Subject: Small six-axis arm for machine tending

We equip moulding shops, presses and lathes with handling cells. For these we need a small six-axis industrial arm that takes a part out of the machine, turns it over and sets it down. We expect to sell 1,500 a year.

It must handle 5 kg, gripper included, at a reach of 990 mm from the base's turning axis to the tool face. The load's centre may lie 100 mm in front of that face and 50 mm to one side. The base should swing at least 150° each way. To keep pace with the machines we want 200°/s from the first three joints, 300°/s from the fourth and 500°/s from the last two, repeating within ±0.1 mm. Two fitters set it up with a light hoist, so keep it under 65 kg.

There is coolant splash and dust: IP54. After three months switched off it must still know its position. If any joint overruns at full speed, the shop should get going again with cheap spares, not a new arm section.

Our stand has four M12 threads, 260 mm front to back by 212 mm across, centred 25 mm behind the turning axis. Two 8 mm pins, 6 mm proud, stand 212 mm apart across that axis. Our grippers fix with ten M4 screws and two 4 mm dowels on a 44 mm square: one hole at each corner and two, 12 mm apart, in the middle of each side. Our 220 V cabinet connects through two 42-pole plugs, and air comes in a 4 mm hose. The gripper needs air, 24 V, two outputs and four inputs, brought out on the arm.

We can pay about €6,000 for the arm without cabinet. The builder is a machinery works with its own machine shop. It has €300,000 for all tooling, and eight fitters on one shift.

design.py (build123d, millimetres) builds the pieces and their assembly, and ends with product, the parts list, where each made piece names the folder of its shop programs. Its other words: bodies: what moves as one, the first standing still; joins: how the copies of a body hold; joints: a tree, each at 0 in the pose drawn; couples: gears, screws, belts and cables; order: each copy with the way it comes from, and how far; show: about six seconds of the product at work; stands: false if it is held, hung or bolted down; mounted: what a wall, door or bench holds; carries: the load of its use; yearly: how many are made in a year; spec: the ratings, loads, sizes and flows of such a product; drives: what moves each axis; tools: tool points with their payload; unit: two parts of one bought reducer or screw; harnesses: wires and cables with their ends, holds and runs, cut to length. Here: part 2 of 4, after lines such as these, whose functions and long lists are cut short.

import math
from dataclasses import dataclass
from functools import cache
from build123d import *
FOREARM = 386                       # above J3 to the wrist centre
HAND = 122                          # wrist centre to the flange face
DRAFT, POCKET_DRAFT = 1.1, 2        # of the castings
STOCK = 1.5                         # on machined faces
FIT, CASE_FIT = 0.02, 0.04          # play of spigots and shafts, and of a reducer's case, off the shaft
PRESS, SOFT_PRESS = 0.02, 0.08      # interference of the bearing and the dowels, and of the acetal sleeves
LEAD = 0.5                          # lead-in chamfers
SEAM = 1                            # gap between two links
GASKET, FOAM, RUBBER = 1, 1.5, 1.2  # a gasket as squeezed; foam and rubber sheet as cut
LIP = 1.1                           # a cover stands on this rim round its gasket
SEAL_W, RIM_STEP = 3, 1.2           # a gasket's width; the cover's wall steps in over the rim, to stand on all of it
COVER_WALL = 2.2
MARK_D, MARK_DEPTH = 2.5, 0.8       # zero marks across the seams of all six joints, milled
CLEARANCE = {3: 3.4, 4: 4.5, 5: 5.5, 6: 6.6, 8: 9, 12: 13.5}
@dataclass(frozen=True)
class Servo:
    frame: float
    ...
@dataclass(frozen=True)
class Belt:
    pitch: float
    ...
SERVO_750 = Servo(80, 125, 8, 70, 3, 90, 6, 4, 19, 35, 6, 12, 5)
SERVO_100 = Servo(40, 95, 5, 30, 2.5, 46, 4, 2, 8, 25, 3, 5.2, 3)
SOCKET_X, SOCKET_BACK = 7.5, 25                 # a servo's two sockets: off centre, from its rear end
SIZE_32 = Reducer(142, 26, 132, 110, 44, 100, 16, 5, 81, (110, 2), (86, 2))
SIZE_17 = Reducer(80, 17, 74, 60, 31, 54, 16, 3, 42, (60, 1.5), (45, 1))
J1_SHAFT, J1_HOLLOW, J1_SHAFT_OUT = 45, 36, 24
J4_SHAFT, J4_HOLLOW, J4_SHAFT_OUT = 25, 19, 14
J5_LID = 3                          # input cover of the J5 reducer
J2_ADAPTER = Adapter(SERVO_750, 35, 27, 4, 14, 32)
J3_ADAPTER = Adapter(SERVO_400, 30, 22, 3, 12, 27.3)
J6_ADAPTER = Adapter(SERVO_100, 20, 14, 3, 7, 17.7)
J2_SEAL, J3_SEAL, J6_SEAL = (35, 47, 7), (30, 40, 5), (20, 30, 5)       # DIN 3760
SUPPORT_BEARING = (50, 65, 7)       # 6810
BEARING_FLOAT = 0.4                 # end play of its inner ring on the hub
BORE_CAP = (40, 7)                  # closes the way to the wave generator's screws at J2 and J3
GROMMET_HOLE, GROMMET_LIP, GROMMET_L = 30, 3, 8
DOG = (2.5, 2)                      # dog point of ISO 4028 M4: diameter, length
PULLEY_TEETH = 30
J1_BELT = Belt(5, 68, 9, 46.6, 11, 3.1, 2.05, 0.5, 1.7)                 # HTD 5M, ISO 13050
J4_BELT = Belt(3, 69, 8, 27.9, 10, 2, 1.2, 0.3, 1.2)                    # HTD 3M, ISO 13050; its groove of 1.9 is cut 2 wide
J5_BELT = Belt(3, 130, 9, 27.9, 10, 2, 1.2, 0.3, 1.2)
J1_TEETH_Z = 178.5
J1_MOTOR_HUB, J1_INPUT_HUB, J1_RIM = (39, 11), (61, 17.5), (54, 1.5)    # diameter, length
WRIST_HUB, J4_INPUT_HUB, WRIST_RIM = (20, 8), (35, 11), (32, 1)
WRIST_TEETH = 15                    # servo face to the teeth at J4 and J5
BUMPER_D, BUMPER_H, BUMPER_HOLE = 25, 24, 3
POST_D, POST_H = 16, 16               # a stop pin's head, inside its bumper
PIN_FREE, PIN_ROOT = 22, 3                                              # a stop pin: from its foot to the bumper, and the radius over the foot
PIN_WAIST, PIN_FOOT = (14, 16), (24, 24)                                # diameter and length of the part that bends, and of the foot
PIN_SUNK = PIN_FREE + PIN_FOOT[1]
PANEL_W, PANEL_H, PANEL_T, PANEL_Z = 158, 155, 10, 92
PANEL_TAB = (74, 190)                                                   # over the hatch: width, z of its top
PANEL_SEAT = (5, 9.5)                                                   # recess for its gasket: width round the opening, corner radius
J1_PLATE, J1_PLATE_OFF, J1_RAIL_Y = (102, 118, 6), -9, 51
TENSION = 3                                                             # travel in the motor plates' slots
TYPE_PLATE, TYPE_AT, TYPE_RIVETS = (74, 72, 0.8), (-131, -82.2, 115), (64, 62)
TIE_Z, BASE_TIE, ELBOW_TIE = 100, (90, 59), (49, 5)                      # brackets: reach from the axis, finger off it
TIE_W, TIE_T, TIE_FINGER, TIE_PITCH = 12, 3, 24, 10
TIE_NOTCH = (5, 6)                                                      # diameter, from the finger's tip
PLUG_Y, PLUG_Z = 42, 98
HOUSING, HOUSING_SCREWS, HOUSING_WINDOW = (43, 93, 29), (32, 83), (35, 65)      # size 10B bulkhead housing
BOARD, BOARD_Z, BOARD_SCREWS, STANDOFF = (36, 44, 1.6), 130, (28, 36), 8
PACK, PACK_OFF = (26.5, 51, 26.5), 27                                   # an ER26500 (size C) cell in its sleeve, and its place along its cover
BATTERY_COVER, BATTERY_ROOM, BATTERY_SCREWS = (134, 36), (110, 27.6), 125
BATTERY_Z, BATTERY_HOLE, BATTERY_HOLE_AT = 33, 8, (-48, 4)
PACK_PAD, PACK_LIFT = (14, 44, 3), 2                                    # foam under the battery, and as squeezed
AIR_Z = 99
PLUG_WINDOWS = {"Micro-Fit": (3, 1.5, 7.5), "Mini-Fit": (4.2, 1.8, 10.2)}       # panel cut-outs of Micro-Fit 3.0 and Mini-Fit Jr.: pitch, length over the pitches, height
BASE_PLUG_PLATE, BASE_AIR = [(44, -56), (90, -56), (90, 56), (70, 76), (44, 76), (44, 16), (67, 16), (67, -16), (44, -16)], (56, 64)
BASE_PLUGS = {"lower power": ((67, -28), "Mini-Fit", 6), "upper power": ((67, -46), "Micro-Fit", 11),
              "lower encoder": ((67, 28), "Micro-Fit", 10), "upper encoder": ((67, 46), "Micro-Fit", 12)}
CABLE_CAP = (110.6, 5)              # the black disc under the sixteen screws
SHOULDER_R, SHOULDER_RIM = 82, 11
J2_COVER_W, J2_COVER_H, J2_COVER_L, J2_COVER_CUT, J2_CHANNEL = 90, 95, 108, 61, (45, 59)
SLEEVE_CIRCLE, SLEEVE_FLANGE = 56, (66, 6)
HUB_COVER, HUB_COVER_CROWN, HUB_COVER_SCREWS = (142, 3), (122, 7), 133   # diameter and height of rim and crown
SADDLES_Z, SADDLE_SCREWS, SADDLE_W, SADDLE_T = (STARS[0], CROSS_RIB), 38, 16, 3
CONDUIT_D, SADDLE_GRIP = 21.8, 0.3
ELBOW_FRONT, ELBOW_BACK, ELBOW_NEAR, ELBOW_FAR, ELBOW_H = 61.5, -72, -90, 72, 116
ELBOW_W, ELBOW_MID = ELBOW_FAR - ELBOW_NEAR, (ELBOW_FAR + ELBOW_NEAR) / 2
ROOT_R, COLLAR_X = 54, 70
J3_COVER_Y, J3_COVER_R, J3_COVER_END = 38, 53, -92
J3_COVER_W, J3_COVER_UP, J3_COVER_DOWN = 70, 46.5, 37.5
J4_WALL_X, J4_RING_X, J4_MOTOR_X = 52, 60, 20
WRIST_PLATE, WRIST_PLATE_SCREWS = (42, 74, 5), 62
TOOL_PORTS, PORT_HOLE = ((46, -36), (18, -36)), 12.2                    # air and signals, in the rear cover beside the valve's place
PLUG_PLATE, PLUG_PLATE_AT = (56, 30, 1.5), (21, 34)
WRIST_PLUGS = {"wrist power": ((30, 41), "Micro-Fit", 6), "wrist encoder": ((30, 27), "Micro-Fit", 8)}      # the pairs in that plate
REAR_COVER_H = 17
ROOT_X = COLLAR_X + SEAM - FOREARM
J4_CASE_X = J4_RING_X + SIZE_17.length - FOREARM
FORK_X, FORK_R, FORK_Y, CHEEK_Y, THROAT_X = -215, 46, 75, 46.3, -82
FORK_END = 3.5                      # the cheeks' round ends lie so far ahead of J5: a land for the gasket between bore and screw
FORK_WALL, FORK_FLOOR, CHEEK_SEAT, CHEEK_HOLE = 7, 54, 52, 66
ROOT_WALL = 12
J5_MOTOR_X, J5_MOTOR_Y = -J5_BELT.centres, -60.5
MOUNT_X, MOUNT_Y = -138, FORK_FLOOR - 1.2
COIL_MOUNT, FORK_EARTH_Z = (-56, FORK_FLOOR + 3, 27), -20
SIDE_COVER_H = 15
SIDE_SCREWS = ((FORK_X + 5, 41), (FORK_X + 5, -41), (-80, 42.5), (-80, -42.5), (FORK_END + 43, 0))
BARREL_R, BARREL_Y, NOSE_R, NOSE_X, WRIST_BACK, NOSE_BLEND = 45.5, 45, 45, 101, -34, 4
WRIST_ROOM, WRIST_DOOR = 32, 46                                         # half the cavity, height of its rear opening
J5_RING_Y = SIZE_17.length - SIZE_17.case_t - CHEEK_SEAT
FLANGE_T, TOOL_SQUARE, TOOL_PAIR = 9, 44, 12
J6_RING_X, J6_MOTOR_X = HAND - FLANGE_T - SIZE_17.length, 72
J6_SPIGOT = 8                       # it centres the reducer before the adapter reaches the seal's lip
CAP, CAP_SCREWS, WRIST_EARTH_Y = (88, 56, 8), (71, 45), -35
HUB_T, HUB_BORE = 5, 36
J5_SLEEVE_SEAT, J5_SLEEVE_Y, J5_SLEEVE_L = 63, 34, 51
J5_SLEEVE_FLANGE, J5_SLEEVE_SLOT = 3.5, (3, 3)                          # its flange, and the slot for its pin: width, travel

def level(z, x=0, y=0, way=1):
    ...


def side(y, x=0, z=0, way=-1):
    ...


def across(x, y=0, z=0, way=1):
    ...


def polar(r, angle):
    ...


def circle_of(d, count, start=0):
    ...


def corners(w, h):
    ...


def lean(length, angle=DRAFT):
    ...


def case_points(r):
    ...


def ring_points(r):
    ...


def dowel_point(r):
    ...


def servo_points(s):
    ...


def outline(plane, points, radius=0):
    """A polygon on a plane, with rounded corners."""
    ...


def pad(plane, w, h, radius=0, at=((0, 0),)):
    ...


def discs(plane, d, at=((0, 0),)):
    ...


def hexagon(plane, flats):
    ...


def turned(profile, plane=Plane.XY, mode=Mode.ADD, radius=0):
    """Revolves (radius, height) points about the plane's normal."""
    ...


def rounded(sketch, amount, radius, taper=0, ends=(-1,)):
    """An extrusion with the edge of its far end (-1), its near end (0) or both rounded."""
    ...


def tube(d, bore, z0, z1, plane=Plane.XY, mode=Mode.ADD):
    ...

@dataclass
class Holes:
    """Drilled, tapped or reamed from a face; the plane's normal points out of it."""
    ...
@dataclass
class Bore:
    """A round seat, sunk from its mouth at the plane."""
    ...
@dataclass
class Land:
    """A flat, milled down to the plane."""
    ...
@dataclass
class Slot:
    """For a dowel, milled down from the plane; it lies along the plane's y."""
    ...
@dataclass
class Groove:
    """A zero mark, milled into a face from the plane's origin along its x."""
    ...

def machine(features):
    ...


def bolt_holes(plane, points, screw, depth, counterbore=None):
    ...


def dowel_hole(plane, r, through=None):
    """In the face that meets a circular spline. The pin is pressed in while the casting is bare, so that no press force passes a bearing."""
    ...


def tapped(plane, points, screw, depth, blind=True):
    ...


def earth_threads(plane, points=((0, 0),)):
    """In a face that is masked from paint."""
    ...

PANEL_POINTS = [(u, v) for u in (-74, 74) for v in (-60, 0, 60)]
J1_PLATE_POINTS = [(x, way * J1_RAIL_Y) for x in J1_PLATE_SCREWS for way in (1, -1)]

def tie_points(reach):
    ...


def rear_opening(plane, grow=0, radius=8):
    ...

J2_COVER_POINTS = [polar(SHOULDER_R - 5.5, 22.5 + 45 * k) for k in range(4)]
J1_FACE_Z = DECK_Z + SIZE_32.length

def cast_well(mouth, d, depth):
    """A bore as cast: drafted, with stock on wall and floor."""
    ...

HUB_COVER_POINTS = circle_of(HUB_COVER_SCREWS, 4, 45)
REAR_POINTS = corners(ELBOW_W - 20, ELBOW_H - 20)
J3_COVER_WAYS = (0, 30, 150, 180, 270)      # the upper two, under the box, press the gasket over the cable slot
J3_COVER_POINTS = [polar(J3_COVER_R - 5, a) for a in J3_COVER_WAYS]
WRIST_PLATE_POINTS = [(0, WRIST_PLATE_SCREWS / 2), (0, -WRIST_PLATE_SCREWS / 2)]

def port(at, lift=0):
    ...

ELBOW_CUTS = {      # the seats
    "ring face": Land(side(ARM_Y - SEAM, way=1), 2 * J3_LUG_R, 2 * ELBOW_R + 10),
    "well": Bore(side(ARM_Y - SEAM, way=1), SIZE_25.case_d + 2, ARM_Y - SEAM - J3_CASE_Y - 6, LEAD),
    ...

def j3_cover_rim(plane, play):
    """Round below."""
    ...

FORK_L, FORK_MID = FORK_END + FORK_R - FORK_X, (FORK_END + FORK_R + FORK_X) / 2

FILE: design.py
J4_SLEEVE_SEAT, J4_SLEEVE_HEAD = 22, 9      # the sleeve's head is shut in between a shoulder and the reducer

FOREARM_CUTS = {    # the seats
    "root face": Land(across(ROOT_X, way=-1), 2 * ROOT_R + 4, 2 * ROOT_R + 4),
    "J4 reducer seat": Bore(across(ROOT_X, way=-1), SIZE_17.case_d, J4_CASE_X - ROOT_X, LEAD),
    "sleeve seat": Bore(across(J4_CASE_X, way=-1), J4_SLEEVE_SEAT, J4_SLEEVE_HEAD + 0.2, LEAD),
    "cable hole": Holes(across(J4_CASE_X + J4_SLEEVE_HEAD, way=-1), [(0, 0)], J4_HOLLOW, 4),
    "J4 reducer threads": tapped(across(J4_CASE_X, way=-1), case_points(SIZE_17), 3, 9),
    "J4 zero mark": Bore(across(ROOT_X, -ROOT_R, way=-1), MARK_D, 7),
    "J5 zero mark": Groove(Plane((0, BARREL_Y, FORK_R), (0, 1, 0)), 9),
    "near land": Land(side(-FORK_Y, FORK_MID - 10), FORK_L + 24, 2 * FORK_R + 4, 4),
    "J5 reducer seat": Bore(side(-FORK_Y), SIZE_17.case_d, FORK_Y - CHEEK_SEAT, 0.3),
    "near cheek hole": Bore(side(-CHEEK_SEAT), CHEEK_HOLE + 1, 7),
    "J5 reducer threads": tapped(side(-CHEEK_SEAT), case_points(SIZE_17), 3, 6, blind=False),
    "motor plate seat": Land(side(J5_MOTOR_Y, J5_MOTOR_X), WRIST_PLATE[0] + 8, WRIST_PLATE[1] + 2, radius=5.5),
    "motor plate threads": tapped(side(J5_MOTOR_Y, J5_MOTOR_X), WRIST_PLATE_POINTS, 4, 9),
    "near cover threads": tapped(side(-FORK_Y), SIDE_SCREWS, 3, 7),
    "far land": Land(side(FORK_Y, FORK_MID - 10, way=1), FORK_L + 24, 2 * FORK_R + 4, 4),
    "hub recess": Bore(side(FORK_Y, way=1), SIZE_17.case_d + 0.4, FORK_Y - CHEEK_SEAT),
    "hub seat": Bore(side(CHEEK_SEAT, way=1), CHEEK_HOLE, 7, LEAD),
    "hub threads": tapped(side(CHEEK_SEAT, way=1), circle_of(73, 6, 30), 3, 6, blind=False),
    "mount seat": Land(side(MOUNT_Y, MOUNT_X, FORK_EARTH_Z / 2, 1), 40, 44, 2, 5.5),
    "mount thread": tapped(side(MOUNT_Y, way=1), [(MOUNT_X, 0)], 3, 8, blind=False),
    "earth thread": tapped(side(MOUNT_Y, MOUNT_X, FORK_EARTH_Z, 1), [(0, 0)], 4, 8, blind=False),
    "coil mount thread": tapped(port(COIL_MOUNT), [(0, 0)], 3, 5.5),
    "far cover threads": tapped(side(FORK_Y, way=1), SIDE_SCREWS, 3, 7),
}


def fork_section(x, blend, round_r, half_w, half_h, corner):
    """Between a circle (blend 0) and the fork's drafted oblong (blend 1)."""
    cy, cz = half_w - lean(half_h - corner) - corner / math.cos(math.radians(DRAFT)), half_h - corner
    arc = [(cy + u, cz + v) for u, v in (polar(corner, a) for a in (DRAFT, 45, 90))]
    oblong = [(half_w, 0), ((half_w + arc[0][0]) / 2, arc[0][1] / 2), *arc, (0, half_h)]
    ring = [polar(round_r, a) for a in (0, 10, 20, 35, 50, 90)]
    quarter = [(a[0] + (b[0] - a[0]) * blend, a[1] + (b[1] - a[1]) * blend) for a, b in zip(ring, oblong)]
    upper = quarter + [(-y, z) for y, z in quarter[-2::-1]]
    points = upper + [(y, -z) for y, z in upper[-2::-1]]
    with BuildSketch(across(x)) as section:
        with BuildLine():
            for k in range(10):
                a, b, c = points[2 * k:2 * k + 3]
                Line(a, c) if blend == 1 and k % 5 in (0, 2, 4) else ThreePointArc(a, b, c)
        make_face()
    return section.sketch


def root_rows(start, end):
    return [(start + (end - start) * k / 4, blend) for k, blend in enumerate((0, 0.08, 0.32, 0.68, 1))]


def fork_outline(inset, end=FORK_END, corner=5):
    with BuildSketch() as sketch:
        with Locations((end, 0)):
            Circle(FORK_R - inset)
            Rectangle(end - FORK_X - inset, 2 * (FORK_R - inset), align=(Align.MAX, Align.CENTER))
        fillet(sketch.vertices().group_by(Axis.X)[0], corner)
    return sketch.sketch


@cache
def forearm_skin():
    sizes = (ROOT_R, FORK_Y + 3, FORK_R, 2.5)
    with BuildPart() as skin:
        with BuildSketch(across(FORK_END)) as upper:
            add(across(0).to_local_coords(fork_section(0, 1, *sizes)))
            Rectangle(4 * FORK_Y, 2 * FORK_R, align=(Align.CENTER, Align.MIN), mode=Mode.INTERSECT)
        revolve(upper.sketch, Axis((FORK_END, 0, 0), (0, 1, 0)), 180)
        extrude(fork_section(FORK_X, 1, *sizes), FORK_END - FORK_X)
        loft([fork_section(x, blend, *sizes) for x, blend in root_rows(ROOT_X - STOCK, FORK_X)])
        for way in (1, -1):
            gap = pad(level(way * 2 * FORK_R, THROAT_X + 100, way=-way), 200 + 2 * lean(2 * FORK_R), 2 * CHEEK_Y + 2 * lean(2 * FORK_R), 10)
            extrude(gap, 2 * FORK_R, taper=DRAFT, mode=Mode.SUBTRACT)
    return skin.part


@cache
def forearm_core():
    """The room in the root and round the J5 motor, and the two side bays, with their prints."""
    inner, web, start = FORK_R - FORK_WALL, FORK_FLOOR - FORK_WALL, FORK_X + FORK_WALL
    with BuildPart() as core:
        loft([fork_section(x, blend, ROOT_R - FORK_WALL - 1, FORK_Y - FORK_WALL, inner, 5) for x, blend in root_rows(J4_CASE_X + ROOT_WALL, FORK_X)])
        add(rounded(pad(across(FORK_X - 2), 2 * web, 2 * inner - 1, 4), THROAT_X - FORK_WALL - FORK_X + 2, 2))
        for way in (1, -1):
            with BuildSketch(side(way * FORK_FLOOR, way=way)) as bay:
                add(fork_outline(FORK_WALL + 0.5, 0, 1))
                with Locations(*SIDE_SCREWS[:4]):
                    Circle(6, mode=Mode.SUBTRACT)
                fillet([v for v in bay.vertices() if v.X < -1], 3)
            add(rounded(bay.sketch, FORK_Y + 25 - FORK_FLOOR, 2, ends=(0,)))
        extrude(pad(side(0, J5_MOTOR_X + 3), 56, 47, 5), FORK_FLOOR + 1)                    # the J5 motor goes in here
        extrude(pad(side(0, start + 29, way=1), 54, 56, 8), FORK_FLOOR + 1)                 # the wrist's cables come out here
        extrude(pad(side(0, THROAT_X - FORK_WALL - 19, way=1), 36, 56, 8), FORK_FLOOR + 1)  # and those of J5 go in again
        pads = [(u, v * 1.2) for u, v in WRIST_PLATE_POINTS]
        extrude(pad(side(-FORK_FLOOR, J5_MOTOR_X), 24, 24, 5, pads), STOCK - J5_MOTOR_Y - FORK_FLOOR, mode=Mode.SUBTRACT)
        extrude(pad(port(COIL_MOUNT), 20, 26, 4, [(0, -6)]), FORK_FLOOR - COIL_MOUNT[1], mode=Mode.SUBTRACT)
    return core.part


def forearm_well():
    seat = FOREARM_CUTS["J4 reducer seat"]
    return cast_well(seat.plane, seat.d, seat.depth)


def make_forearm():
    with BuildPart() as forearm:
        add(forearm_skin())
        add([forearm_core(), forearm_well()], mode=Mode.SUBTRACT)
        machine(FOREARM_CUTS)
    return forearm.part


# ================================================================ wrist body
# Twelve and ten M3 on 24 places, clear of the J6 motor: their friction carries 110 and 90 N m
J5_RING_POINTS = [polar(SIZE_17.ring_circle / 2, way * a) for a in (60, 75, 90, 105, 120, 165) for way in (1, -1)]
J6_RING_POINTS = [polar(SIZE_17.ring_circle / 2, half + a) for a in (-30, -15, 0, 15, 30) for half in (0, 180)]
WRIST_CUTS = {      # the seats
    "near face": Land(side(-BARREL_Y), 2 * (BARREL_R + NOSE_BLEND) + 4, 2 * BARREL_R + 4),
    "J5 spigot seat": Bore(side(-BARREL_Y), SIZE_17.ring_d, BARREL_Y + J5_RING_Y, LEAD),
    "J5 screw holes": bolt_holes(side(J5_RING_Y), J5_RING_POINTS, 3, -J5_RING_Y - WRIST_ROOM),
    "J5 dowel hole": dowel_hole(side(J5_RING_Y), SIZE_17, through=-J5_RING_Y - WRIST_ROOM),
    "boring hole": Bore(side(-WRIST_ROOM, way=1), 36, BARREL_Y + 3 - WRIST_ROOM),        # lets both J5 seats be cut from one side
    "far face": Land(side(BARREL_Y, way=1), 2 * (BARREL_R + NOSE_BLEND) + 4, 2 * BARREL_R + 4),
    "bearing seat": Bore(side(BARREL_Y, way=1), SUPPORT_BEARING[1] - PRESS, SUPPORT_BEARING[2], LEAD),
    "sleeve seat": Bore(side(BARREL_Y - SUPPORT_BEARING[2], way=1), J5_SLEEVE_SEAT, BARREL_Y - SUPPORT_BEARING[2] - J5_SLEEVE_Y),
    "screw way": Bore(side(J5_SLEEVE_Y, way=1), 61, J5_SLEEVE_Y + WRIST_ROOM),
    "J5 zero mark": Bore(side(BARREL_Y, 0, BARREL_R, 1), MARK_D, 7),
    "nose face": Land(across(NOSE_X), 2 * NOSE_R + 4, 2 * NOSE_R + 4),
    "nose recess": Bore(across(NOSE_X), SIZE_17.case_d + 2, NOSE_X - J6_RING_X - J6_SPIGOT),
    "J6 spigot seat": Bore(across(J6_RING_X + J6_SPIGOT), SIZE_17.ring_d, J6_SPIGOT, LEAD),
    "seal seat": Bore(across(J6_RING_X), *J6_SEAL[1:], LEAD),
    "adapter hole": Bore(across(J6_RING_X - J6_SEAL[2]), J6_SEAL[1] - 5, 8),
    "motor pilot": Bore(across(J6_MOTOR_X - 2, way=-1), SERVO_100.pilot, SERVO_100.pilot_h + 2.5),
    "J6 screw holes": bolt_holes(across(J6_RING_X), J6_RING_POINTS, 3, J6_RING_X - J6_MOTOR_X),
    "J6 dowel hole": dowel_hole(across(J6_RING_X), SIZE_17),
    "J6 zero mark": Groove(side(-NOSE_R, NOSE_X - 12), 14),
    "rear face": Land(across(WRIST_BACK, way=-1), 2 * BARREL_Y + 8, 2 * BARREL_R),
    "motor face": Land(across(J6_MOTOR_X, way=-1), 2 * WRIST_ROOM - 3, WRIST_DOOR - 2, radius=9.5),
    "motor threads": tapped(across(J6_MOTOR_X, way=-1), [(-u, v) for u, v in servo_points(SERVO_100)], 4, 6.2),
    "cap threads": tapped(across(WRIST_BACK, way=-1), corners(*CAP_SCREWS), 3, 6.5),
    "earth thread": earth_threads(across(WRIST_BACK, WRIST_EARTH_Y, way=-1)),
    "sleeve pin hole": Holes(across(WRIST_BACK, J5_SLEEVE_Y + J5_SLEEVE_FLANGE / 2, way=-1), [(0, 0)], 2.5, -WRIST_BACK - J5_SLEEVE_SEAT / 2 + 0.5),        # for an ISO 8746 grooved pin
}


@cache
def wrist_skin():
    wide, back = BARREL_Y + STOCK + 1, WRIST_BACK - STOCK - 1
    with BuildPart() as skin:
        extrude(discs(side(0), 2 * BARREL_R), 2 * BARREL_Y, both=True)
        extrude(discs(across(0), 2 * NOSE_R - 0.4), NOSE_X + STOCK)
        fillet(skin.edges(Select.NEW), NOSE_BLEND)
        extrude(pad(level(0, back + NOSE_X), 2 * NOSE_X, 2 * wide), 2 * BARREL_R, both=True, taper=DRAFT, mode=Mode.INTERSECT)
    return skin.part


@cache
def wrist_core():
    """The room for the J6 motor, with prints through the rear and the far side."""
    with BuildPart() as core:
        for start, high, radius in ((WRIST_BACK - 25, WRIST_DOOR, 8), (WRIST_BACK + 12, 2 * WRIST_ROOM, 12)):
            add(rounded(pad(across(start), 2 * WRIST_ROOM - 2, high, radius), J6_MOTOR_X - STOCK - start, 2))
        extrude(discs(side(0, way=1), 44), BARREL_Y + 25)
    return core.part


def wrist_well():
    recess = WRIST_CUTS["nose recess"]
    return cast_well(recess.plane, recess.d, recess.depth)


def make_wrist_body():
    with BuildPart() as wrist:
        add(wrist_skin())
        add([wrist_core(), wrist_well()], mode=Mode.SUBTRACT)
        machine(WRIST_CUTS)
    return wrist.part


# ================================================================ moulded covers: the rim lies on z = 0
def screw_wells(points, d, floor, height):
    for u, v in points:
        turned([(0, 0), (d / 2, 0), (d / 2 + lean(height, 2), height), (0, height)], level(floor, u, v), Mode.SUBTRACT)


def screw_holes(points, screw, depth):
    extrude(discs(Plane.XY, CLEARANCE[screw], points), depth, mode=Mode.SUBTRACT)


SEAL_PLAY = 0.1                     # beside a gasket
LEDGE = LIP + SEAL_W + 2 * SEAL_PLAY        # from a shallow cover's edge to its room
SIDE_WALL = LEDGE - RIM_STEP


@dataclass
class Rim:
    """A cover stands on its lip and on a foot under each screw, so that the foam that is stuck in between them is squeezed by a third."""
    outline: callable               # of an inset
    points: list
    ways: tuple                     # from each screw out to the edge
    foot: float
    opening: callable = None        # in the gasket under a wide flange

    def feet(self, width):
        with BuildSketch() as feet:
            with Locations(*(Pos(*p) * Rot(0, 0, way) * Pos(5, 0) for p, way in zip(self.points, self.ways))):
                SlotCenterToCenter(10, width)
        return feet.sketch

    def rebate(self):
        with BuildPart() as room:
            extrude(self.outline(LIP), GASKET)
            extrude(self.feet(self.foot), GASKET, mode=Mode.SUBTRACT)
        return room.part

    def gasket(self):
        with BuildPart() as seal:
            with BuildSketch():
                add(self.outline(0))
                add(self.opening() if self.opening else self.outline(LEDGE - SEAL_PLAY), mode=Mode.SUBTRACT)
                add(self.feet(self.foot + 2 * (SEAL_PLAY + SEAL_W)))
                add(self.feet(self.foot + 2 * SEAL_PLAY), mode=Mode.SUBTRACT)
                add(self.outline(LIP + SEAL_PLAY), mode=Mode.INTERSECT)
            extrude(amount=FOAM)
        return seal.part

    def tray(self, height, draft, room):
        """The outside of a shallow cover, or the room in it."""
        if room:
            return rounded(self.outline(LEDGE), height - COVER_WALL, 1, 1)
        with BuildPart() as block:
            extrude(self.outline(0), FLOOR, taper=3)
            add(rounded(self.outline(RIM_STEP), height, 3.5, draft))
        return block.part


def oblong(w, h, radius, v=0):
    return lambda inset=0: pad(Plane.XY, w - 2 * inset, h - 2 * inset, radius - inset, [(0, v)])


DIAGONALS = (45, 135, 225, 315)
J3_COVER_SECTION = oblong(J3_COVER_W, J3_COVER_UP + J3_COVER_DOWN, 7, (J3_COVER_UP - J3_COVER_DOWN) / 2)
J3_RIM = Rim(lambda inset: j3_cover_rim(Plane.XY, -inset), J3_COVER_POINTS, J3_COVER_WAYS, 6, lambda: J3_COVER_SECTION(3))
REAR_RIM = Rim(oblong(ELBOW_W - 6, ELBOW_H - 6, 9), REAR_POINTS, DIAGONALS, 8)
SIDE_RIM = Rim(fork_outline, SIDE_SCREWS, (135, -135, 90, -90, 0), 5.4)
CAP_RIM = Rim(oblong(*CAP[:2], 6), corners(*CAP_SCREWS), DIAGONALS, 6)
BATTERY_RIM = Rim(oblong(*BATTERY_COVER, 6), circle_of(BATTERY_SCREWS, 2), (0, 180), 6, oblong(*BATTERY_ROOM, 3))
FLOOR = GASKET + 2                  # under the screws of these covers


def j2_cover_body(wall):
    with BuildSketch() as section:
        with Locations((0, (J2_COVER_H - J2_COVER_W) / 2)):
            RectangleRounded(J2_COVER_W - 2 * wall, J2_COVER_H - 2 * wall, 8 - wall)
        with Locations((0, -J2_CHANNEL[1] / 2)):        # room for the motor's plugs
            RectangleRounded(J2_CHANNEL[0] - 2 * wall, J2_CHANNEL[1] - 2 * wall, 7.5 - wall)
    return rounded(section.sketch, J2_COVER_L - wall, 4 - wall, 1)


def make_shoulder_cover():
    with BuildPart() as cover:
        with BuildSketch():
            Circle(SHOULDER_R - 1)
            with Locations((0, -J2_COVER_CUT)):
                Rectangle(2 * SHOULDER_R, SHOULDER_R, align=(Align.CENTER, Align.MAX), mode=Mode.SUBTRACT)
        extrude(amount=3, taper=3)
        add(j2_cover_body(0))
        fillet(cover.edges(Select.NEW).group_by(Axis.Z)[-1], 1)
        add(j2_cover_body(COVER_WALL), mode=Mode.SUBTRACT)
        screw_holes(J2_COVER_POINTS, 4, 3)
    return cover.part


def j3_cover_body(wall):
    return rounded(J3_COVER_SECTION(wall), J3_COVER_Y - J3_COVER_END - wall, 3 - wall, 1)


def make_elbow_motor_cover():
    with BuildPart() as cover:
        extrude(J3_RIM.outline(0), FLOOR, taper=3)
        add(j3_cover_body(0))
        fillet(cover.edges(Select.NEW).group_by(Axis.Z)[-1], 1)
        add([j3_cover_body(COVER_WALL), J3_RIM.rebate()], mode=Mode.SUBTRACT)
        screw_holes(J3_COVER_POINTS, 3, FLOOR)
    return cover.part


REAR_WELL, REAR_WELLS = 18, [(u + math.copysign(3, u), v + math.copysign(3, v)) for u, v in REAR_POINTS]
REAR_ROUNDS = (2, 1.2)              # inside the elbow cover: between its walls, and under its roof


def rear_cover_room():
    with BuildSketch() as plan:
        add(REAR_RIM.outline(LEDGE))
        with Locations(*REAR_WELLS):
            Circle(REAR_WELL / 2 + SIDE_WALL, mode=Mode.SUBTRACT)
        fillet(plan.vertices(), REAR_ROUNDS[0])
    return rounded(plan.sketch, REAR_COVER_H - COVER_WALL, REAR_ROUNDS[1], 1)


def make_elbow_cover():
    with BuildPart() as cover:
        add(REAR_RIM.tray(REAR_COVER_H, 3, room=False))
        screw_wells(REAR_WELLS, REAR_WELL, FLOOR, REAR_COVER_H + 2)
        add([rear_cover_room(), REAR_RIM.rebate()], mode=Mode.SUBTRACT)
        screw_holes(REAR_POINTS, 4, FLOOR)
        extrude(discs(Plane.XY, PORT_HOLE, TOOL_PORTS), REAR_COVER_H, mode=Mode.SUBTRACT)
    return cover.part


def side_cover_body(room):
    with BuildPart() as block:
        add(SIDE_RIM.tray(SIDE_COVER_H, 3, room))
        notches = SIDE_RIM.feet(6.6 + 2 * SIDE_WALL * room).moved(Pos(0, 0, -1 if room else FLOOR))        # each screw stands in a notch of the edge
        extrude(notches, SIDE_COVER_H + 2, taper=-1.5, mode=Mode.SUBTRACT)
    return block.part


def make_forearm_cover():
    with BuildPart() as cover:
        add(side_cover_body(room=False))
        add([side_cover_body(room=True), SIDE_RIM.rebate()], mode=Mode.SUBTRACT)
        screw_holes(SIDE_SCREWS, 3, FLOOR)
    return cover.part


def wrist_cap_body(room):
    with BuildPart() as block:
        add(CAP_RIM.tray(CAP[2], 5, room))
        screw_wells([(u + math.copysign(3, u), v + math.copysign(3, v)) for u, v in corners(*CAP_SCREWS)], 16 + 2 * SIDE_WALL * room, -1 if room else FLOOR, CAP[2] + 2)
    return block.part


def make_wrist_cap():
    with BuildPart() as cap:
        add(wrist_cap_body(room=False))
        add([wrist_cap_body(room=True), CAP_RIM.rebate()], mode=Mode.SUBTRACT)
        screw_holes(corners(*CAP_SCREWS), 3, FLOOR)
    return cap.part


def battery_cover_body(wall):
    with BuildPart() as block:
        add(rounded(oblong(*BATTERY_ROOM, 3)(wall - COVER_WALL), PACK_LIFT + PACK[2] + COVER_WALL - wall, 3.5 - wall, 1))
        if wall:        # a rib at the cell's end
            extrude(pad(level(PACK_LIFT + PACK[2], PACK_OFF - PACK[1] / 2 - 1, way=-1), 1.5, BATTERY_COVER[1]), 4, taper=2, mode=Mode.SUBTRACT)
    return block.part


def make_battery_cover():
    """On the outside of the connector panel; it holds the cell against its foam pad, with the cell's plug beside it."""
    with BuildPart() as cover:
        extrude(BATTERY_RIM.outline(0), FLOOR, taper=3)
        add(battery_cover_body(0))
        fillet(cover.edges(Select.NEW).group_by(Axis.Z)[-1], 1)
        add([battery_cover_body(COVER_WALL), BATTERY_RIM.rebate()], mode=Mode.SUBTRACT)
        screw_holes(BATTERY_RIM.points, 3, FLOOR)
    return cover.part


def hub_cover_body(wall):
    return rounded(discs(Plane.XY, HUB_COVER_CROWN[0] - 2 * wall), HUB_COVER_CROWN[1] - wall, 3 - wall, 5)


def make_hub_cover():
    """Over the J2 screws, on the slanted outer face of the upper arm's hub."""
    with BuildPart() as cover:
        extrude(discs(Plane.XY, HUB_COVER[0]), HUB_COVER[1], taper=3)
        add(hub_cover_body(0))
        fillet(cover.edges(Select.NEW).group_by(Axis.Z)[-1], 1)
        add(hub_cover_body(COVER_WALL), mode=Mode.SUBTRACT)
        screw_holes(HUB_COVER_POINTS, 3, HUB_COVER[1])
    return cover.part


def saddle_arch(r):
    """A drafted arch round the conduit, which lies along y on z = 0."""
    u, v = polar(r, 3)
    with BuildSketch(side(0)) as arch:
        with BuildLine():
            foot = u + lean(CONDUIT_D / 2 + v, 3)
            Polyline((-u, CONDUIT_D / 2 + v), (-foot, 0), (foot, 0), (u, CONDUIT_D / 2 + v))
            ThreePointArc((u, CONDUIT_D / 2 + v), (0, CONDUIT_D / 2 + r), (-u, CONDUIT_D / 2 + v))
        make_face()
    return arch.sketch


SADDLE_POINTS = [(SADDLE_SCREWS / 2, 0), (-SADDLE_SCREWS / 2, 0)]


def make_cable_saddle():
    with BuildPart() as saddle:
        extrude(pad(Plane.XY, 2 * SADDLE_SCREWS, 2 * SADDLE_W), SADDLE_T)
        extrude(saddle_arch(CONDUIT_D / 2 + SADDLE_T), SADDLE_W, both=True)
        extrude(pad(Plane.XY, SADDLE_SCREWS + 12, SADDLE_W, 4), 2 * CONDUIT_D, taper=1.5, mode=Mode.INTERSECT)
        extrude(saddle_arch(CONDUIT_D / 2 - SADDLE_GRIP), SADDLE_W, both=True, mode=Mode.SUBTRACT)
        screw_holes(SADDLE_POINTS, 4, SADDLE_T)
    return saddle.part


def make_bumper():
    """It covers the end of a stop pin; the hole lets the air out as it is glued on."""
    r, bore, vent = BUMPER_D / 2, POST_D / 2 + 0.05, BUMPER_HOLE / 2
    with BuildPart() as bumper:
        turned([(bore, 0), (r, 0), (r - 0.4, BUMPER_H), (vent, BUMPER_H), (vent, POST_H), (bore, POST_H)])
        fillet(bumper.faces().sort_by(Axis.Z)[-1].outer_wire().edges(), 2)
    return bumper.part


PIN_CUTS = {"screw thread": tapped(level(-PIN_SUNK, way=-1), [(0, 0)], 4, 10.5)}


def make_stop_pin():
    """The stop of J1, J2 or J3, of soft steel. In a crash its waist bends at 6 to 17 kN, of the 20 kN that the weakest lug bears,
    and takes the stretched arm's 110 J by 34 degrees, or 160 J with the rotor's by 46. One M4 frees the foot, and pin and bumper are renewed."""
    head, waist, foot, neck = (POST_D - FIT) / 2, PIN_WAIST[0] / 2, (PIN_FOOT[0] - CASE_FIT) / 2, PIN_WAIST[1] - PIN_FREE
    with BuildPart() as pin:
        turned([(0, -PIN_SUNK), (foot, -PIN_SUNK), (foot, -PIN_FREE), (waist, -PIN_FREE), (waist, neck), (head, neck + PIN_ROOT), (head, POST_H), (0, POST_H)])
        low, step, *_, high = pin.edges().filter_by(GeomType.CIRCLE).group_by(Axis.Z)
        chamfer(low + high, LEAD)
        fillet(step.sort_by(SortBy.RADIUS)[0], PIN_ROOT)
        machine(PIN_CUTS)
    return pin.part


# ================================================================ gaskets and sheet pieces, on z = 0
def make_panel_gasket():
    with BuildPart() as seal:
        extrude(rear_opening(Plane.XY, *(size - 0.4 for size in PANEL_SEAT)), FOAM)
        extrude(rear_opening(Plane.XY), FOAM, mode=Mode.SUBTRACT)
    return seal.part


def make_elbow_gasket():
    return REAR_RIM.gasket()


def make_elbow_motor_gasket():
    return J3_RIM.gasket()


def make_forearm_gasket():
    return SIDE_RIM.gasket()


def make_wrist_gasket():
    return CAP_RIM.gasket()


def make_battery_gasket():
    return BATTERY_RIM.gasket()


def shifted(points, u, v):
    return [(a + u, b + v) for a, b in points]


PLUG_POINTS = [(PLUG_Y, PLUG_Z - PANEL_Z), (-PLUG_Y, PLUG_Z - PANEL_Z)]
PANEL_CUTS = {      # the screws' threads are blind, so that none passes the gaskets
    "screw holes": bolt_holes(level(PANEL_T), PANEL_POINTS, 4, PANEL_T),
    "housing threads": tapped(level(PANEL_T), [p for at in PLUG_POINTS for p in shifted(corners(*HOUSING_SCREWS), *at)], 4, 6.5),
    "standoff threads": tapped(level(0, 0, BOARD_Z - PANEL_Z, -1), corners(*BOARD_SCREWS), 3, 7),
    "cover threads": tapped(level(PANEL_T, 0, BATTERY_Z - PANEL_Z), BATTERY_RIM.points, 3, 7),
    "lead hole": Holes(level(PANEL_T, 0, BATTERY_Z - PANEL_Z), [BATTERY_HOLE_AT], BATTERY_HOLE, PANEL_T),
    "earth threads": earth_threads(level(0, 0, -42, -1), circle_of(44, 2)),
    "air thread": tapped(level(PANEL_T), [(0, AIR_Z - PANEL_Z)], 12, PANEL_T, blind=False),
}


def make_connector_panel():
    with BuildPart() as panel:
        with BuildSketch() as blank:
            Rectangle(PANEL_W, PANEL_H)
            Rectangle(PANEL_TAB[0], PANEL_TAB[1] - PANEL_Z, align=(Align.CENTER, Align.MIN))
            fillet(blank.vertices(), 5)
        extrude(amount=PANEL_T)
        extrude(pad(Plane.XY, *HOUSING_WINDOW, 3, PLUG_POINTS), PANEL_T, mode=Mode.SUBTRACT)        # cut-outs for size 10B housings
        machine(PANEL_CUTS)
    return panel.part


def make_type_plate():
    with BuildPart() as plate:
        extrude(pad(Plane.XY, *TYPE_PLATE[:2], 4), TYPE_PLATE[2])
        extrude(discs(Plane.XY, 2.8, corners(*TYPE_RIVETS)), TYPE_PLATE[2], mode=Mode.SUBTRACT)
    return plate.part


def motor_plate_cuts(servo, t):
    return {"motor pilot": Bore(level(0, way=-1), servo.pilot, t, LEAD),
            "motor threads": tapped(level(0, way=-1), [(u, -v) for u, v in servo_points(servo)], servo.screw, t, blind=False)}


def motor_plate(servo, size, slots, off=0):
    """The motor hangs under it; the slots along x tension the belt."""
    with BuildPart() as plate:
        with BuildSketch():
            with Locations((off, 0)):
                RectangleRounded(*size[:2], 6)
            with Locations(*slots):
                SlotCenterToCenter(TENSION, CLEARANCE[4], mode=Mode.SUBTRACT)
        extrude(amount=size[2])
        machine(motor_plate_cuts(servo, size[2]))
    return plate.part


def make_base_motor_plate():
    return motor_plate(SERVO_750, J1_PLATE, J1_PLATE_POINTS, J1_PLATE_OFF)


def make_wrist_motor_plate():
    return motor_plate(SERVO_100, WRIST_PLATE, WRIST_PLATE_POINTS)


def bent_strip(points, t, width):
    """Sheet along a centre line in the x-z plane, bent at an inner radius of one thickness."""
    with BuildPart() as strip:
        with BuildSketch(side(0)):
            with BuildLine():
                FilletPolyline(*points, radius=1.5 * t)
            trace(line_width=t)
        extrude(amount=width / 2, both=True)
    return strip.part


def tie_bracket(reach, off):
    """Screwed under a boss; its notched finger takes the tie at the fixed end of a joint's twisting run."""
    x = off + TIE_T / 2
    with BuildPart() as bracket:
        add(bent_strip([(reach, -TIE_T / 2), (x, -TIE_T / 2), (x, TIE_FINGER)], TIE_T, TIE_W))
        extrude(discs(Plane.XY, CLEARANCE[4], tie_points(reach)), -TIE_T, mode=Mode.SUBTRACT)
        extrude(discs(across(0), TIE_NOTCH[0], [(way * TIE_W / 2, TIE_FINGER - TIE_NOTCH[1]) for way in (1, -1)]), 2 * x, mode=Mode.SUBTRACT)
    return bracket.part


def make_base_tie_bracket():
    return tie_bracket(*BASE_TIE)


def make_elbow_tie_bracket():
    return tie_bracket(*ELBOW_TIE)


def plug_windows(plugs):
    for at, kind, row in plugs.values():
        pitch, ends, high = PLUG_WINDOWS[kind]
        extrude(pad(Plane.XY, pitch * row + ends, high, 0, [at]), PLUG_PLATE[2], mode=Mode.SUBTRACT)


def make_plug_plate():
    """Under the elbow tie bracket's screws; the wrist's harness parts from the arm's at the two plug pairs that it holds."""
    with BuildPart() as plate:
        extrude(pad(Plane.XY, *PLUG_PLATE[:2], 3, [PLUG_PLATE_AT]), PLUG_PLATE[2])
        plug_windows(WRIST_PLUGS)
        screw_holes(ELBOW_CUTS["bracket threads"].points, 4, PLUG_PLATE[2])
    return plate.part


def make_base_plug_plate():
    """Under the base tie bracket's screws. The arm's harness is unplugged here to pass a new J1 belt over its end."""
    with BuildPart() as plate:
        extrude(outline(Plane.XY, BASE_PLUG_PLATE, 4), PLUG_PLATE[2])
        plug_windows(BASE_PLUGS)
        extrude(discs(Plane.XY, PORT_HOLE, [BASE_AIR]), PLUG_PLATE[2], mode=Mode.SUBTRACT)
        screw_holes(tie_points(BASE_TIE[0]), 4, PLUG_PLATE[2])
    return plate.part


CAP_SEAL = SIZE_32.ring_seal
CABLE_CAP_CUTS = {"screw holes": bolt_holes(level(0, way=-1), ring_points(SIZE_32), SIZE_32.screw, CABLE_CAP[1])}


def make_cable_cap():
    """It shuts the turret's cable hole on an O-ring inside the sixteen screws, and holds the grommet above the disc, so that water runs off."""
    d, t = CABLE_CAP
    with BuildPart() as cap:
        tube(d, GROMMET_HOLE, 0, t)
        seal_groove(CAP_SEAL, 0, 1)
        machine(CABLE_CAP_CUTS)
    return cap.part


def make_battery_pad():
    with BuildPart() as foam:
        extrude(pad(Plane.XY, *PACK_PAD[:2], 2), PACK_PAD[2])
    return foam.part


def make_battery_board():
    with BuildPart() as board:
        extrude(pad(Plane.XY, *BOARD[:2]), BOARD[2])
        extrude(discs(Plane.XY, 3.2, corners(*BOARD_SCREWS)), BOARD[2], mode=Mode.SUBTRACT)
    return board.part


# ================================================================ turned pieces, along z
def keyway(servo, z0, z1):
    top = servo.key_top + 0.2
    extrude(pad(level(z0, top / 2), top, servo.key), z1 - z0, mode=Mode.SUBTRACT)


def radial(d, z, angle):
    return Plane((*polar(d / 2, angle), z), (0, 0, 1), (*polar(1, angle), 0))


def adapter_cuts(a):
    return {"wave generator threads": tapped(level(a.length), circle_of(a.circle, 4, 45), a.screw, 2 * a.screw + 1)}


def input_adapter(a):
    """Keyed on the servo's shaft; a cone opens the seal's lip onto its hardened and ground track. The wave generator's hub is screwed to its end,
    and drawn against the shaft's end by a central screw, which sets its depth and takes its thrust."""
    r, bore = (a.d - FIT) / 2, a.servo.shaft / 2
    with BuildPart() as adapter:
        turned([(bore, 0), (a.nose / 2, 0), (r, a.cone(2 * r)), (r, a.length - LEAD), (r - LEAD, a.length), (bore, a.length)])
        keyway(a.servo, 0, a.length)
        machine(adapter_cuts(a))
    return adapter.part


def make_j2_adapter():
    return input_adapter(J2_ADAPTER)


def make_j3_adapter():
    return input_adapter(J3_ADAPTER)


def make_j6_adapter():
    return input_adapter(J6_ADAPTER)


@dataclass(frozen=True)
class Pulley:
    """Teeth from z = 0 up and the hub below."""
    belt: Belt
    hub: tuple
    bore: float
    servo: Servo = None             # keyed like that servo's shaft
    socket: tuple = None            # or pinned to a hollow shaft by two dog point screws: diameter, depth
    rim: tuple = None
    rim_on_top: bool = False

    @property
    def steps(self):
        """(diameter, from z, to z), from the hub up."""
        face, under = self.belt.face, self.rim[1] if self.rim and not self.rim_on_top else 0
        steps = [(self.hub[0], -self.hub[1] - under, -under), (self.belt.pulley_d, 0, face)]
        if self.rim:
            steps.insert(*((2, (self.rim[0], face, face + self.rim[1])) if self.rim_on_top else (1, (self.rim[0], -under, 0))))
        return steps

    @property
    def wall(self):
        return (self.hub[0] - (self.socket[0] if self.socket else self.bore)) / 2

    @property
    def screws_at(self):            # from the hub's end
        return self.hub[1] - 2.1 if self.rim_on_top else min(self.hub[1] / 2, 6)

    @property
    def cuts(self):
        z = self.steps[0][1] + self.screws_at
        return {f"set screw thread {k + 1}": tapped(radial(self.hub[0], z, angle), [(0, 0)], 4, self.wall + 1, blind=False) for k, angle in enumerate((90, 180))}


J1_MOTOR_PULLEY = Pulley(J1_BELT, J1_MOTOR_HUB, SERVO_750.shaft, SERVO_750, rim=J1_RIM)
J1_INPUT_PULLEY = Pulley(J1_BELT, J1_INPUT_HUB, J1_HOLLOW, socket=(J1_SHAFT, 14))
WRIST_MOTOR_PULLEY = Pulley(J5_BELT, WRIST_HUB, SERVO_100.shaft, SERVO_100, rim=WRIST_RIM)
J4_INPUT_PULLEY = Pulley(J4_BELT, J4_INPUT_HUB, J4_HOLLOW, socket=(J4_SHAFT, 10))
J5_INPUT_PULLEY = Pulley(J5_BELT, WRIST_HUB, SERVO_100.shaft, SERVO_100, rim=WRIST_RIM, rim_on_top=True)


def groove_flank(belt):
    """Half an HTD groove about +x: its bottom, where the root arc turns into the tip's arc, and where that meets the outside diameter."""
    outside, r = belt.pulley_d / 2, belt.groove / 2
    a, b = outside - belt.groove_depth + r, outside - belt.tip
    angle = math.degrees(math.acos((a * a + b * b - (r + belt.tip) ** 2) / (2 * a * b)))
    u, v = polar(b, angle)
    share = r / (r + belt.tip)
    return (a - r, 0), (a + (u - a) * share, v * share), polar(outside, angle)


def pulley(p):
    belt, low = p.belt, p.steps[0][1]
    bottom, flank, tip = groove_flank(belt)
    with BuildSketch() as groove:
        with BuildLine():
            ThreePointArc(flank, bottom, (flank[0], -flank[1]))
            for way in (1, -1):
                RadiusArc((flank[0], way * flank[1]), (tip[0], way * tip[1]), -way * belt.tip)
            Polyline(tip, (tip[0] + 1, tip[1]), (tip[0] + 1, -tip[1]), (tip[0], -tip[1]))
        make_face()
    with BuildPart() as wheel:
        turned([(p.bore / 2, low), *((d / 2, z) for d, *ends in p.steps for z in ends), (p.bore / 2, p.steps[-1][2])])
        with BuildSketch(), PolarLocations(0, PULLEY_TEETH):
            add(groove.sketch)
        extrude(amount=belt.face, dir=(0, 0, 1), mode=Mode.SUBTRACT)
        if p.socket:
            tube(p.socket[0], 0, low, low + p.socket[1], mode=Mode.SUBTRACT)
        else:
            keyway(p.servo, low, p.steps[-1][2])
        machine(p.cuts)
    return wheel.part


def make_j1_motor_pulley():
    return pulley(J1_MOTOR_PULLEY)


def make_j1_input_pulley():
    return pulley(J1_INPUT_PULLEY)


def make_wrist_motor_pulley():
    return pulley(WRIST_MOTOR_PULLEY)


def make_j4_input_pulley():
    return pulley(J4_INPUT_PULLEY)


def make_j5_input_pulley():
    return pulley(J5_INPUT_PULLEY)


FLANGE_L = HAND - NOSE_X - SEAM
TOOL_DOWELS = corners(TOOL_SQUARE, TOOL_PAIR)[::2]
TOOL_POINTS = [*corners(TOOL_SQUARE, TOOL_SQUARE), *corners(TOOL_SQUARE, TOOL_PAIR)[1::2], *corners(TOOL_PAIR, TOOL_SQUARE)]
FLANGE_CUTS = {
    "tool threads": tapped(level(0), TOOL_POINTS, 4, 5.5),
    "dowel holes": Holes(level(0), TOOL_DOWELS, 4, 6, blind=True, reamed=True),
    "reducer screws": bolt_holes(level(0), circle_of(SIZE_17.case_circle, 6, 30), 3, FLANGE_T, (6, 3.2)),
    "zero mark": Groove(radial(2 * NOSE_R, -FLANGE_L - 2, 180), FLANGE_L + 4),
}


def make_tool_flange():
    """Its face is z = 0; the skirt covers the J6 reducer."""
    r, seat = NOSE_R - 0.2, SIZE_17.case_d / 2
    with BuildPart() as flange:
        turned([(0, 0), (r - 1, 0), (r, -1), (r, -FLANGE_L), (seat + LEAD, -FLANGE_L), (seat, LEAD - FLANGE_L), (seat, -FLANGE_T), (0, -FLANGE_T)])
        machine(FLANGE_CUTS)
    return flange.part


HUB_STEPS = [(SIZE_17.case_d, -HUB_T, 0), (CHEEK_HOLE - FIT, 0, 5), (SUPPORT_BEARING[0] + 4, 5, CHEEK_SEAT - BARREL_Y - BEARING_FLOAT),
             (SUPPORT_BEARING[0] - 0.02, CHEEK_SEAT - BARREL_Y - BEARING_FLOAT, CHEEK_SEAT - BARREL_Y + SUPPORT_BEARING[2])]
HUB_CUTS = {"screw holes": bolt_holes(level(-HUB_T, way=-1), FOREARM_CUTS["hub threads"].points, 3, HUB_T)}
J1_SLEEVE = ([(J1_HOLLOW - 2, J1_TEETH_Z - 6 - J1_FACE_Z, 0), (SLEEVE_FLANGE[0], 0, SLEEVE_FLANGE[1])], J1_HOLLOW - 6)
J1_SLEEVE_CUTS = {"screw holes": bolt_holes(level(SLEEVE_FLANGE[1]), circle_of(SLEEVE_CIRCLE, 4, 45), 3, SLEEVE_FLANGE[1])}
J4_SLEEVE = ([(J4_HOLLOW - 1, J4_MOTOR_X + WRIST_TEETH - 5 - FOREARM - J4_CASE_X, 0), (J4_SLEEVE_SEAT + SOFT_PRESS, 0, J4_SLEEVE_HEAD)], J4_HOLLOW - 4)
# The J5 sleeve is pressed into the wrist under the bearing, clear of the hub; a pin in the slot of its flange turns it with the wrist.
# The J6 leads coil round its outer end, are tied to it, and go in through its notch
J5_SLEEVE = ([(J5_SLEEVE_SEAT + 2 * SOFT_PRESS, 0, J5_SLEEVE_FLANGE), (HUB_BORE - 2, J5_SLEEVE_FLANGE, J5_SLEEVE_L)], HUB_BORE - 6)
J5_SLEEVE_CUTS = {"lead notch": Land(level(J5_SLEEVE_L - 14, 14, 16), 22, 22, 14, 5.5), "tie hole": Holes(radial(HUB_BORE - 2, J5_SLEEVE_L - 10, 0), [(0, 0)], 5.5, 3),
                  "pin slot": Slot(level(0, -J5_SLEEVE_SEAT / 2, way=-1).rotated((0, 0, 90)), *J5_SLEEVE_SLOT, J5_SLEEVE_FLANGE)}


def bush(steps, bore, flare):
    """A stepped tube, with lead-ins outside and both mouths flared for the cables."""
    (d0, z0, _), (d1, _, z1) = steps[0], steps[-1]
    outside = [(d / 2, z) for d, *ends in steps for z in ends][1:-1]
    turned([(bore / 2, z0 + flare), (bore / 2 + flare, z0), (d0 / 2 - 0.3, z0), (d0 / 2, z0 + 0.3), *outside,
            (d1 / 2, z1 - 0.3), (d1 / 2 - 0.3, z1), (bore / 2 + flare, z1), (bore / 2, z1 - flare)])


FLARE = 0.8


def make_support_hub():
    with BuildPart() as hub:
        bush(HUB_STEPS, HUB_BORE, FLARE)
        machine(HUB_CUTS)
    return hub.part


def make_j1_sleeve():
    with BuildPart() as sleeve:
        bush(*J1_SLEEVE, FLARE)
        machine(J1_SLEEVE_CUTS)
    return sleeve.part


def make_j4_sleeve():
    with BuildPart() as sleeve:
        bush(*J4_SLEEVE, FLARE)
    return sleeve.part


def make_j5_sleeve():
    with BuildPart() as sleeve:
        bush(*J5_SLEEVE, FLARE)
        machine(J5_SLEEVE_CUTS)
    return sleeve.part


# ================================================================ bought parts
def rotor_line(s, play):
    """Shaft, magnet drum, brake disc and encoder disc of a servo, from its face inward."""
    r, drum, n = s.shaft / 2 + play, 0.26 * s.frame + play, s.length
    line = [(r, s.pilot_h)]
    for start, end, size in ((0.16, 0.56, drum), (0.68, 0.71, 1.25 * drum), (0.88, 0.895, drum)):
        line += [(r, play - start * n), (size, play - start * n), (size, -play - end * n), (r, -play - end * n)]
    return [*line[:-1], (0, line[-1][1])]


def servo_socket(s, k):
    """Mouth of the power (0) or encoder (1) socket; the plane's normal is the way out. The 80 frame has sealed round sockets."""
    x, z = (SOCKET_X, -SOCKET_X)[k], SOCKET_BACK - s.length
    if s.frame == 40:
        return Plane((s.frame / 2 + 7, x, z), (0, 1, 0), (1, 0, 0))
    return Plane((x, s.frame / 2 + (7 if s is SERVO_750 else 5), z), (1, 0, 0), (0, 0, 1))


@cache
def make_servo(s):
    """Stator housing, brake and encoder cap; the mounting face is z = 0."""
    with BuildPart() as case:
        extrude(pad(Plane.XY, s.frame, s.frame, s.frame / 10), -s.length)
        size, reach = s.frame / 2, s.circle / 2 / math.sqrt(2) - 0.95 * s.screw
        extrude(pad(level(-s.flange), size, size, 0.95 * s.screw, corners(2 * reach + size, 2 * reach + size)), -s.length, mode=Mode.SUBTRACT)
        tube(s.pilot - FIT, 0, 0, s.pilot_h)
        turned([(0, s.pilot_h), *rotor_line(s, 0.05)], mode=Mode.SUBTRACT)
        extrude(discs(Plane.XY, CLEARANCE[s.screw], servo_points(s)), -s.flange, mode=Mode.SUBTRACT)
        for k, (w, h, deep) in enumerate(((10.2, 7.2, 6.2), (11.6, 4.5, 3.2))):
            mouth = servo_socket(s, k)
            if s is SERVO_750:
                extrude(pad(mouth, 2 * SOCKET_X, 2 * SOCKET_X), -12)
                tube(12.3, 7, -10.2, 0, mouth, Mode.SUBTRACT)
            else:
                extrude(pad(mouth, 2 * SOCKET_X, 10.4), -7)
                extrude(pad(mouth, w, h), -deep, mode=Mode.SUBTRACT)
    return case.part


def keyed_shaft(s, z0, z1):
    extrude(pad(level(z0, s.key_top / 2), s.key_top, s.key - FIT), z1 - z0)


@cache
def make_servo_rotor(s):
    r = (s.shaft - FIT) / 2
    with BuildPart() as rotor:
        turned([(0, s.shaft_l), (r - LEAD, s.shaft_l), (r, s.shaft_l - LEAD), *rotor_line(s, -FIT / 2)[1:]])
        keyed_shaft(s, 8, s.shaft_l - 1)
        tube(s.end_screw, 0, s.shaft_l - 2 * s.end_screw - 1, s.shaft_l, mode=Mode.SUBTRACT)
    return rotor.part


def groove_sizes(seal):
    """Outside, inside and depth of a face groove that squeezes an O-ring by 22%."""
    bore, cord = seal
    return bore + 2.35 * cord, bore - 0.35 * cord, 0.78 * cord


def seal_groove(seal, z, way):
    outside, inside, depth = groove_sizes(seal)
    tube(outside, inside, z, z + way * depth, mode=Mode.SUBTRACT)


def race(r, play):
    """The crossed roller bearing between a reducer's two halves, from below."""
    x, z, v = r.ring_d / 2 - FIT / 2 + play, (r.case_t + 3) / 2, r.case_t / 6
    return [(x, z - v), (x + v, z), (x, z + v)]


def make_flexspline(r, lid=(), flange_screws=None):
    """Hat flexspline with the outer race; its back is z = 0. lid: the outline of a cover on that side."""
    s, top, outer = r.spline_d / 2, r.length - 5, (r.case_d - CASE_FIT) / 2
    back = min([z for x, z in lid if x > s] + [0])
    with BuildPart() as case:
        turned([*(lid or [(s - 0.8, 0)]), (outer, back), (outer, r.case_t), (race(r, 0.08)[0][0], r.case_t), *race(r, 0.08)[::-1], (race(r, 0.08)[0][0], 2.5), (s, 2.5), (s, top), (s - 0.8, top)])
        if flange_screws:
            extrude(discs(Plane.XY, 3, flange_screws), 10, mode=Mode.SUBTRACT)
        else:
            extrude(discs(level(back), CLEARANCE[r.screw], case_points(r)), r.case_t - back, mode=Mode.SUBTRACT)
        if back == 0:
            seal_groove(r.case_seal, 0, 1)
    return case.part


def make_circular_spline(r, screws, lid_bore=None, sleeve_screws=None):
    """Circular spline with the inner race. lid_bore: the hole in a lid on its face, 0 where the lid is closed."""
    s, outer, low = r.spline_d / 2 + 0.08, (r.ring_d - FIT) / 2, r.length - 4.5
    top = [(lid_bore / 2, r.length), (lid_bore / 2, low), (s, low)] if lid_bore is not None else [(s, r.length)]
    with BuildPart() as ring:
        turned([(s + 1.5, 3), (outer, 3), *race(r, 0), (outer, r.length), *top, (s, r.case_t), (s + 1.5, r.case_t)])
        extrude(discs(level(r.length), r.screw, screws), -3 * r.screw, mode=Mode.SUBTRACT)
        extrude(discs(level(r.length), r.screw + 0.1, [dowel_point(r)]), -r.dowel / 2 - 0.5, mode=Mode.SUBTRACT)
        if sleeve_screws:
            extrude(discs(level(r.length), 3, sleeve_screws), -4.5, mode=Mode.SUBTRACT)
        seal_groove(r.ring_seal, r.length, -1)
    return ring.part


def wave_cam(r):
    """The elliptical cam with its thin bearing, drawn round."""
    return (r.spline_d - 1.76) / 2, r.case_t, r.length - 5


def make_wave_generator(r, adapter, seat, web):
    """Screwed to an adapter whose end lies at z = seat; web: its thickness from there, signed. The Oldham coupling between hub and cam is drawn solid."""
    cam, z0, z1 = wave_cam(r)
    with BuildPart() as wave:
        tube(2 * cam, 0, z0, z1)
        tube(adapter.d + 8, 0, min(z0, seat - abs(web)), z1)
        tube(adapter.d, 0, seat, seat - 5 * web, mode=Mode.SUBTRACT)
        tube(adapter.d + 2, 0, seat + web, seat + 5 * web, mode=Mode.SUBTRACT)
        extrude(discs(level(seat), CLEARANCE[adapter.screw], circle_of(adapter.circle, 4, 45)), web, mode=Mode.SUBTRACT)
        extrude(discs(level(seat), CLEARANCE[adapter.servo.end_screw]), web, mode=Mode.SUBTRACT)
    return wave.part


def make_hollow_wave_generator(r, p, pulley_end, other_end, shoulder_z):
    """Its shaft is cross-drilled for the dog point screws of the pulley p."""
    (cam, low, high), (d, depth) = wave_cam(r), p.socket
    with BuildPart() as wave:
        tube(d - FIT, p.bore, pulley_end, other_end)
        tube(d + 4, p.bore, shoulder_z, high + 0.4)
        tube(2 * cam, p.bore, low, high)
        for angle in (0, 90):
            extrude(discs(radial(0, pulley_end + math.copysign(depth - p.screws_at, other_end - pulley_end), angle), DOG[0] + 0.05), d, both=True, mode=Mode.SUBTRACT)
    return wave.part


J5_TEETH = CHEEK_SEAT + SIZE_17.case_t + J5_MOTOR_Y - WRIST_TEETH       # from the back of the J5 reducer


def lid_line(r, shaft, depth, outside):
    """A reducer's cover on the flexspline's side, with the input shaft's bearing in it."""
    s, bore = r.spline_d / 2 - 0.8, shaft / 2 + 0.03
    return [(s, 2.5), (bore + 6, 2.5), (bore + 6, depth), (bore, depth), (bore, outside[0][1]), *outside]


J1_LID_LINE = lid_line(SIZE_32, J1_SHAFT, 10, [(31, -8), (31, 0)])
J4_LID_LINE = lid_line(SIZE_17, J4_SHAFT, 10, [(J4_HOLLOW / 2, 3), (J4_HOLLOW / 2, 0)])
J5_LID_LINE = lid_line(SIZE_17, 12, 12, [(12, 2.5), (12, 0), (19, 0), (22, -J5_LID)])


def make_j5_wave_generator():
    cam, low, high = wave_cam(SIZE_17)
    with BuildPart() as wave:
        tube(SERVO_100.shaft - FIT, 0, J5_TEETH - J5_BELT.face, 3)
        tube(12, 0, J5_TEETH + WRIST_HUB[1], high)
        tube(16, 0, 12.1, high)
        tube(2 * cam, 0, low, high)
        keyed_shaft(SERVO_100, J5_TEETH - J5_BELT.face + 1, 0)
    return wave.part


def make_belt(b):
    """Round two pulleys at x = 0 and x = -centres; teeth are drawn on the free spans."""
    count = int((b.centres - b.pulley_d * 0.55) / b.pitch)
    with BuildPart() as belt:
        with BuildSketch(level((b.face - b.width) / 2, -b.centres / 2)):
            SlotCenterToCenter(b.centres, b.pulley_d + 2 * b.back)
            SlotCenterToCenter(b.centres, b.pulley_d + 0.04, mode=Mode.SUBTRACT)
            with GridLocations(b.pitch, b.pulley_d - 0.4, count, 2):
                Circle(0.3 * b.pitch)
        extrude(amount=b.width)
    return belt.part


def make_lip_seal(size):
    bore, outer, w = size[0] / 2 - FIT / 2, size[1] / 2 + 0.1, size[2]
    with BuildPart() as seal:
        turned([(bore + 0.8, 0), (outer, 0), (outer, w), (outer - 1.4, w), (outer - 1.4, 1.4), (bore + 1.8, 1.4), (bore + 1.8, w - 0.5), (bore, w - 0.5), (bore, w - 2)])
    return seal.part


def make_bore_cap():
    with BuildPart() as cap:
        tube(BORE_CAP[0] + 0.3, 0, -BORE_CAP[1], 0)
        tube(BORE_CAP[0] - 3, 0, -BORE_CAP[1], -1.5, mode=Mode.SUBTRACT)
    return cap.part


@cache
def make_o_ring(seal):
    with BuildPart() as ring:
        Torus(sum(seal) / 2, seal[1] / 2)
    return ring.part


def make_bearing_ring(outer):
    bore, d, w = SUPPORT_BEARING
    r = (bore + d) / 4 - 0.8 + 0.06 * outer
    with BuildPart() as ring:
        edge = (d if outer else bore) / 2
        turned([(edge, 0), (r, 0), (r, 2), (r + 1.5, w / 2), (r, w - 2), (r, w), (edge, w)])
    return ring.part


CAP_HEAD = {3: (5.5, 2.5), 4: (7, 3), 5: (8.5, 4), 6: (10, 5), 8: (13, 6), 12: (18, 10)}       # ISO 4762: head, key
BUTTON_HEAD = {3: (5.7, 1.65, 2), 4: (7.6, 2.2, 2.5)}                                          # ISO 7380: head, height, key


@cache
def make_screw(name):
    kind = name.split()[0]
    d, length = map(int, name.split("M")[-1].split("x"))
    r, tip = d / 2, min(0.12 * d, 0.6)
    shank = [(0, -length), (r - tip, -length), (r, tip - length), (r, 0)]
    with BuildPart() as screw:
        if kind == "Cap":
            (head, key), h = CAP_HEAD[d], d
            turned([*shank, (head / 2, 0), (head / 2, 0.9 * h), (head / 2 - 0.09 * h, h), (0, h)])
        elif kind == "Button":
            head, h, key = BUTTON_HEAD[d]
            turned([*shank, (head / 2, 0), (head / 2, 0.15 * h), (0.455 * head, 0.4 * h), (0.35 * head, 0.76 * h), (0.21 * head, h), (0, h)])
        else:
            h, key = 0, r
            dog = [(0, -length), (DOG[0] / 2, -length), (DOG[0] / 2, DOG[1] - length), (r - tip, DOG[1] - length), (r, DOG[1] + tip - length), (r, 0)]
            turned([*(dog if kind == "Dog" else shank), (0, 0)])
        extrude(hexagon(level(h), key), -0.55 * (h or d), mode=Mode.SUBTRACT)
    return screw.part


def make_dowel(d, length):
    with BuildPart() as pin:
        tube(d, 0, 0, length)
        chamfer(pin.edges().filter_by(GeomType.CIRCLE), d / 10)
    return pin.part
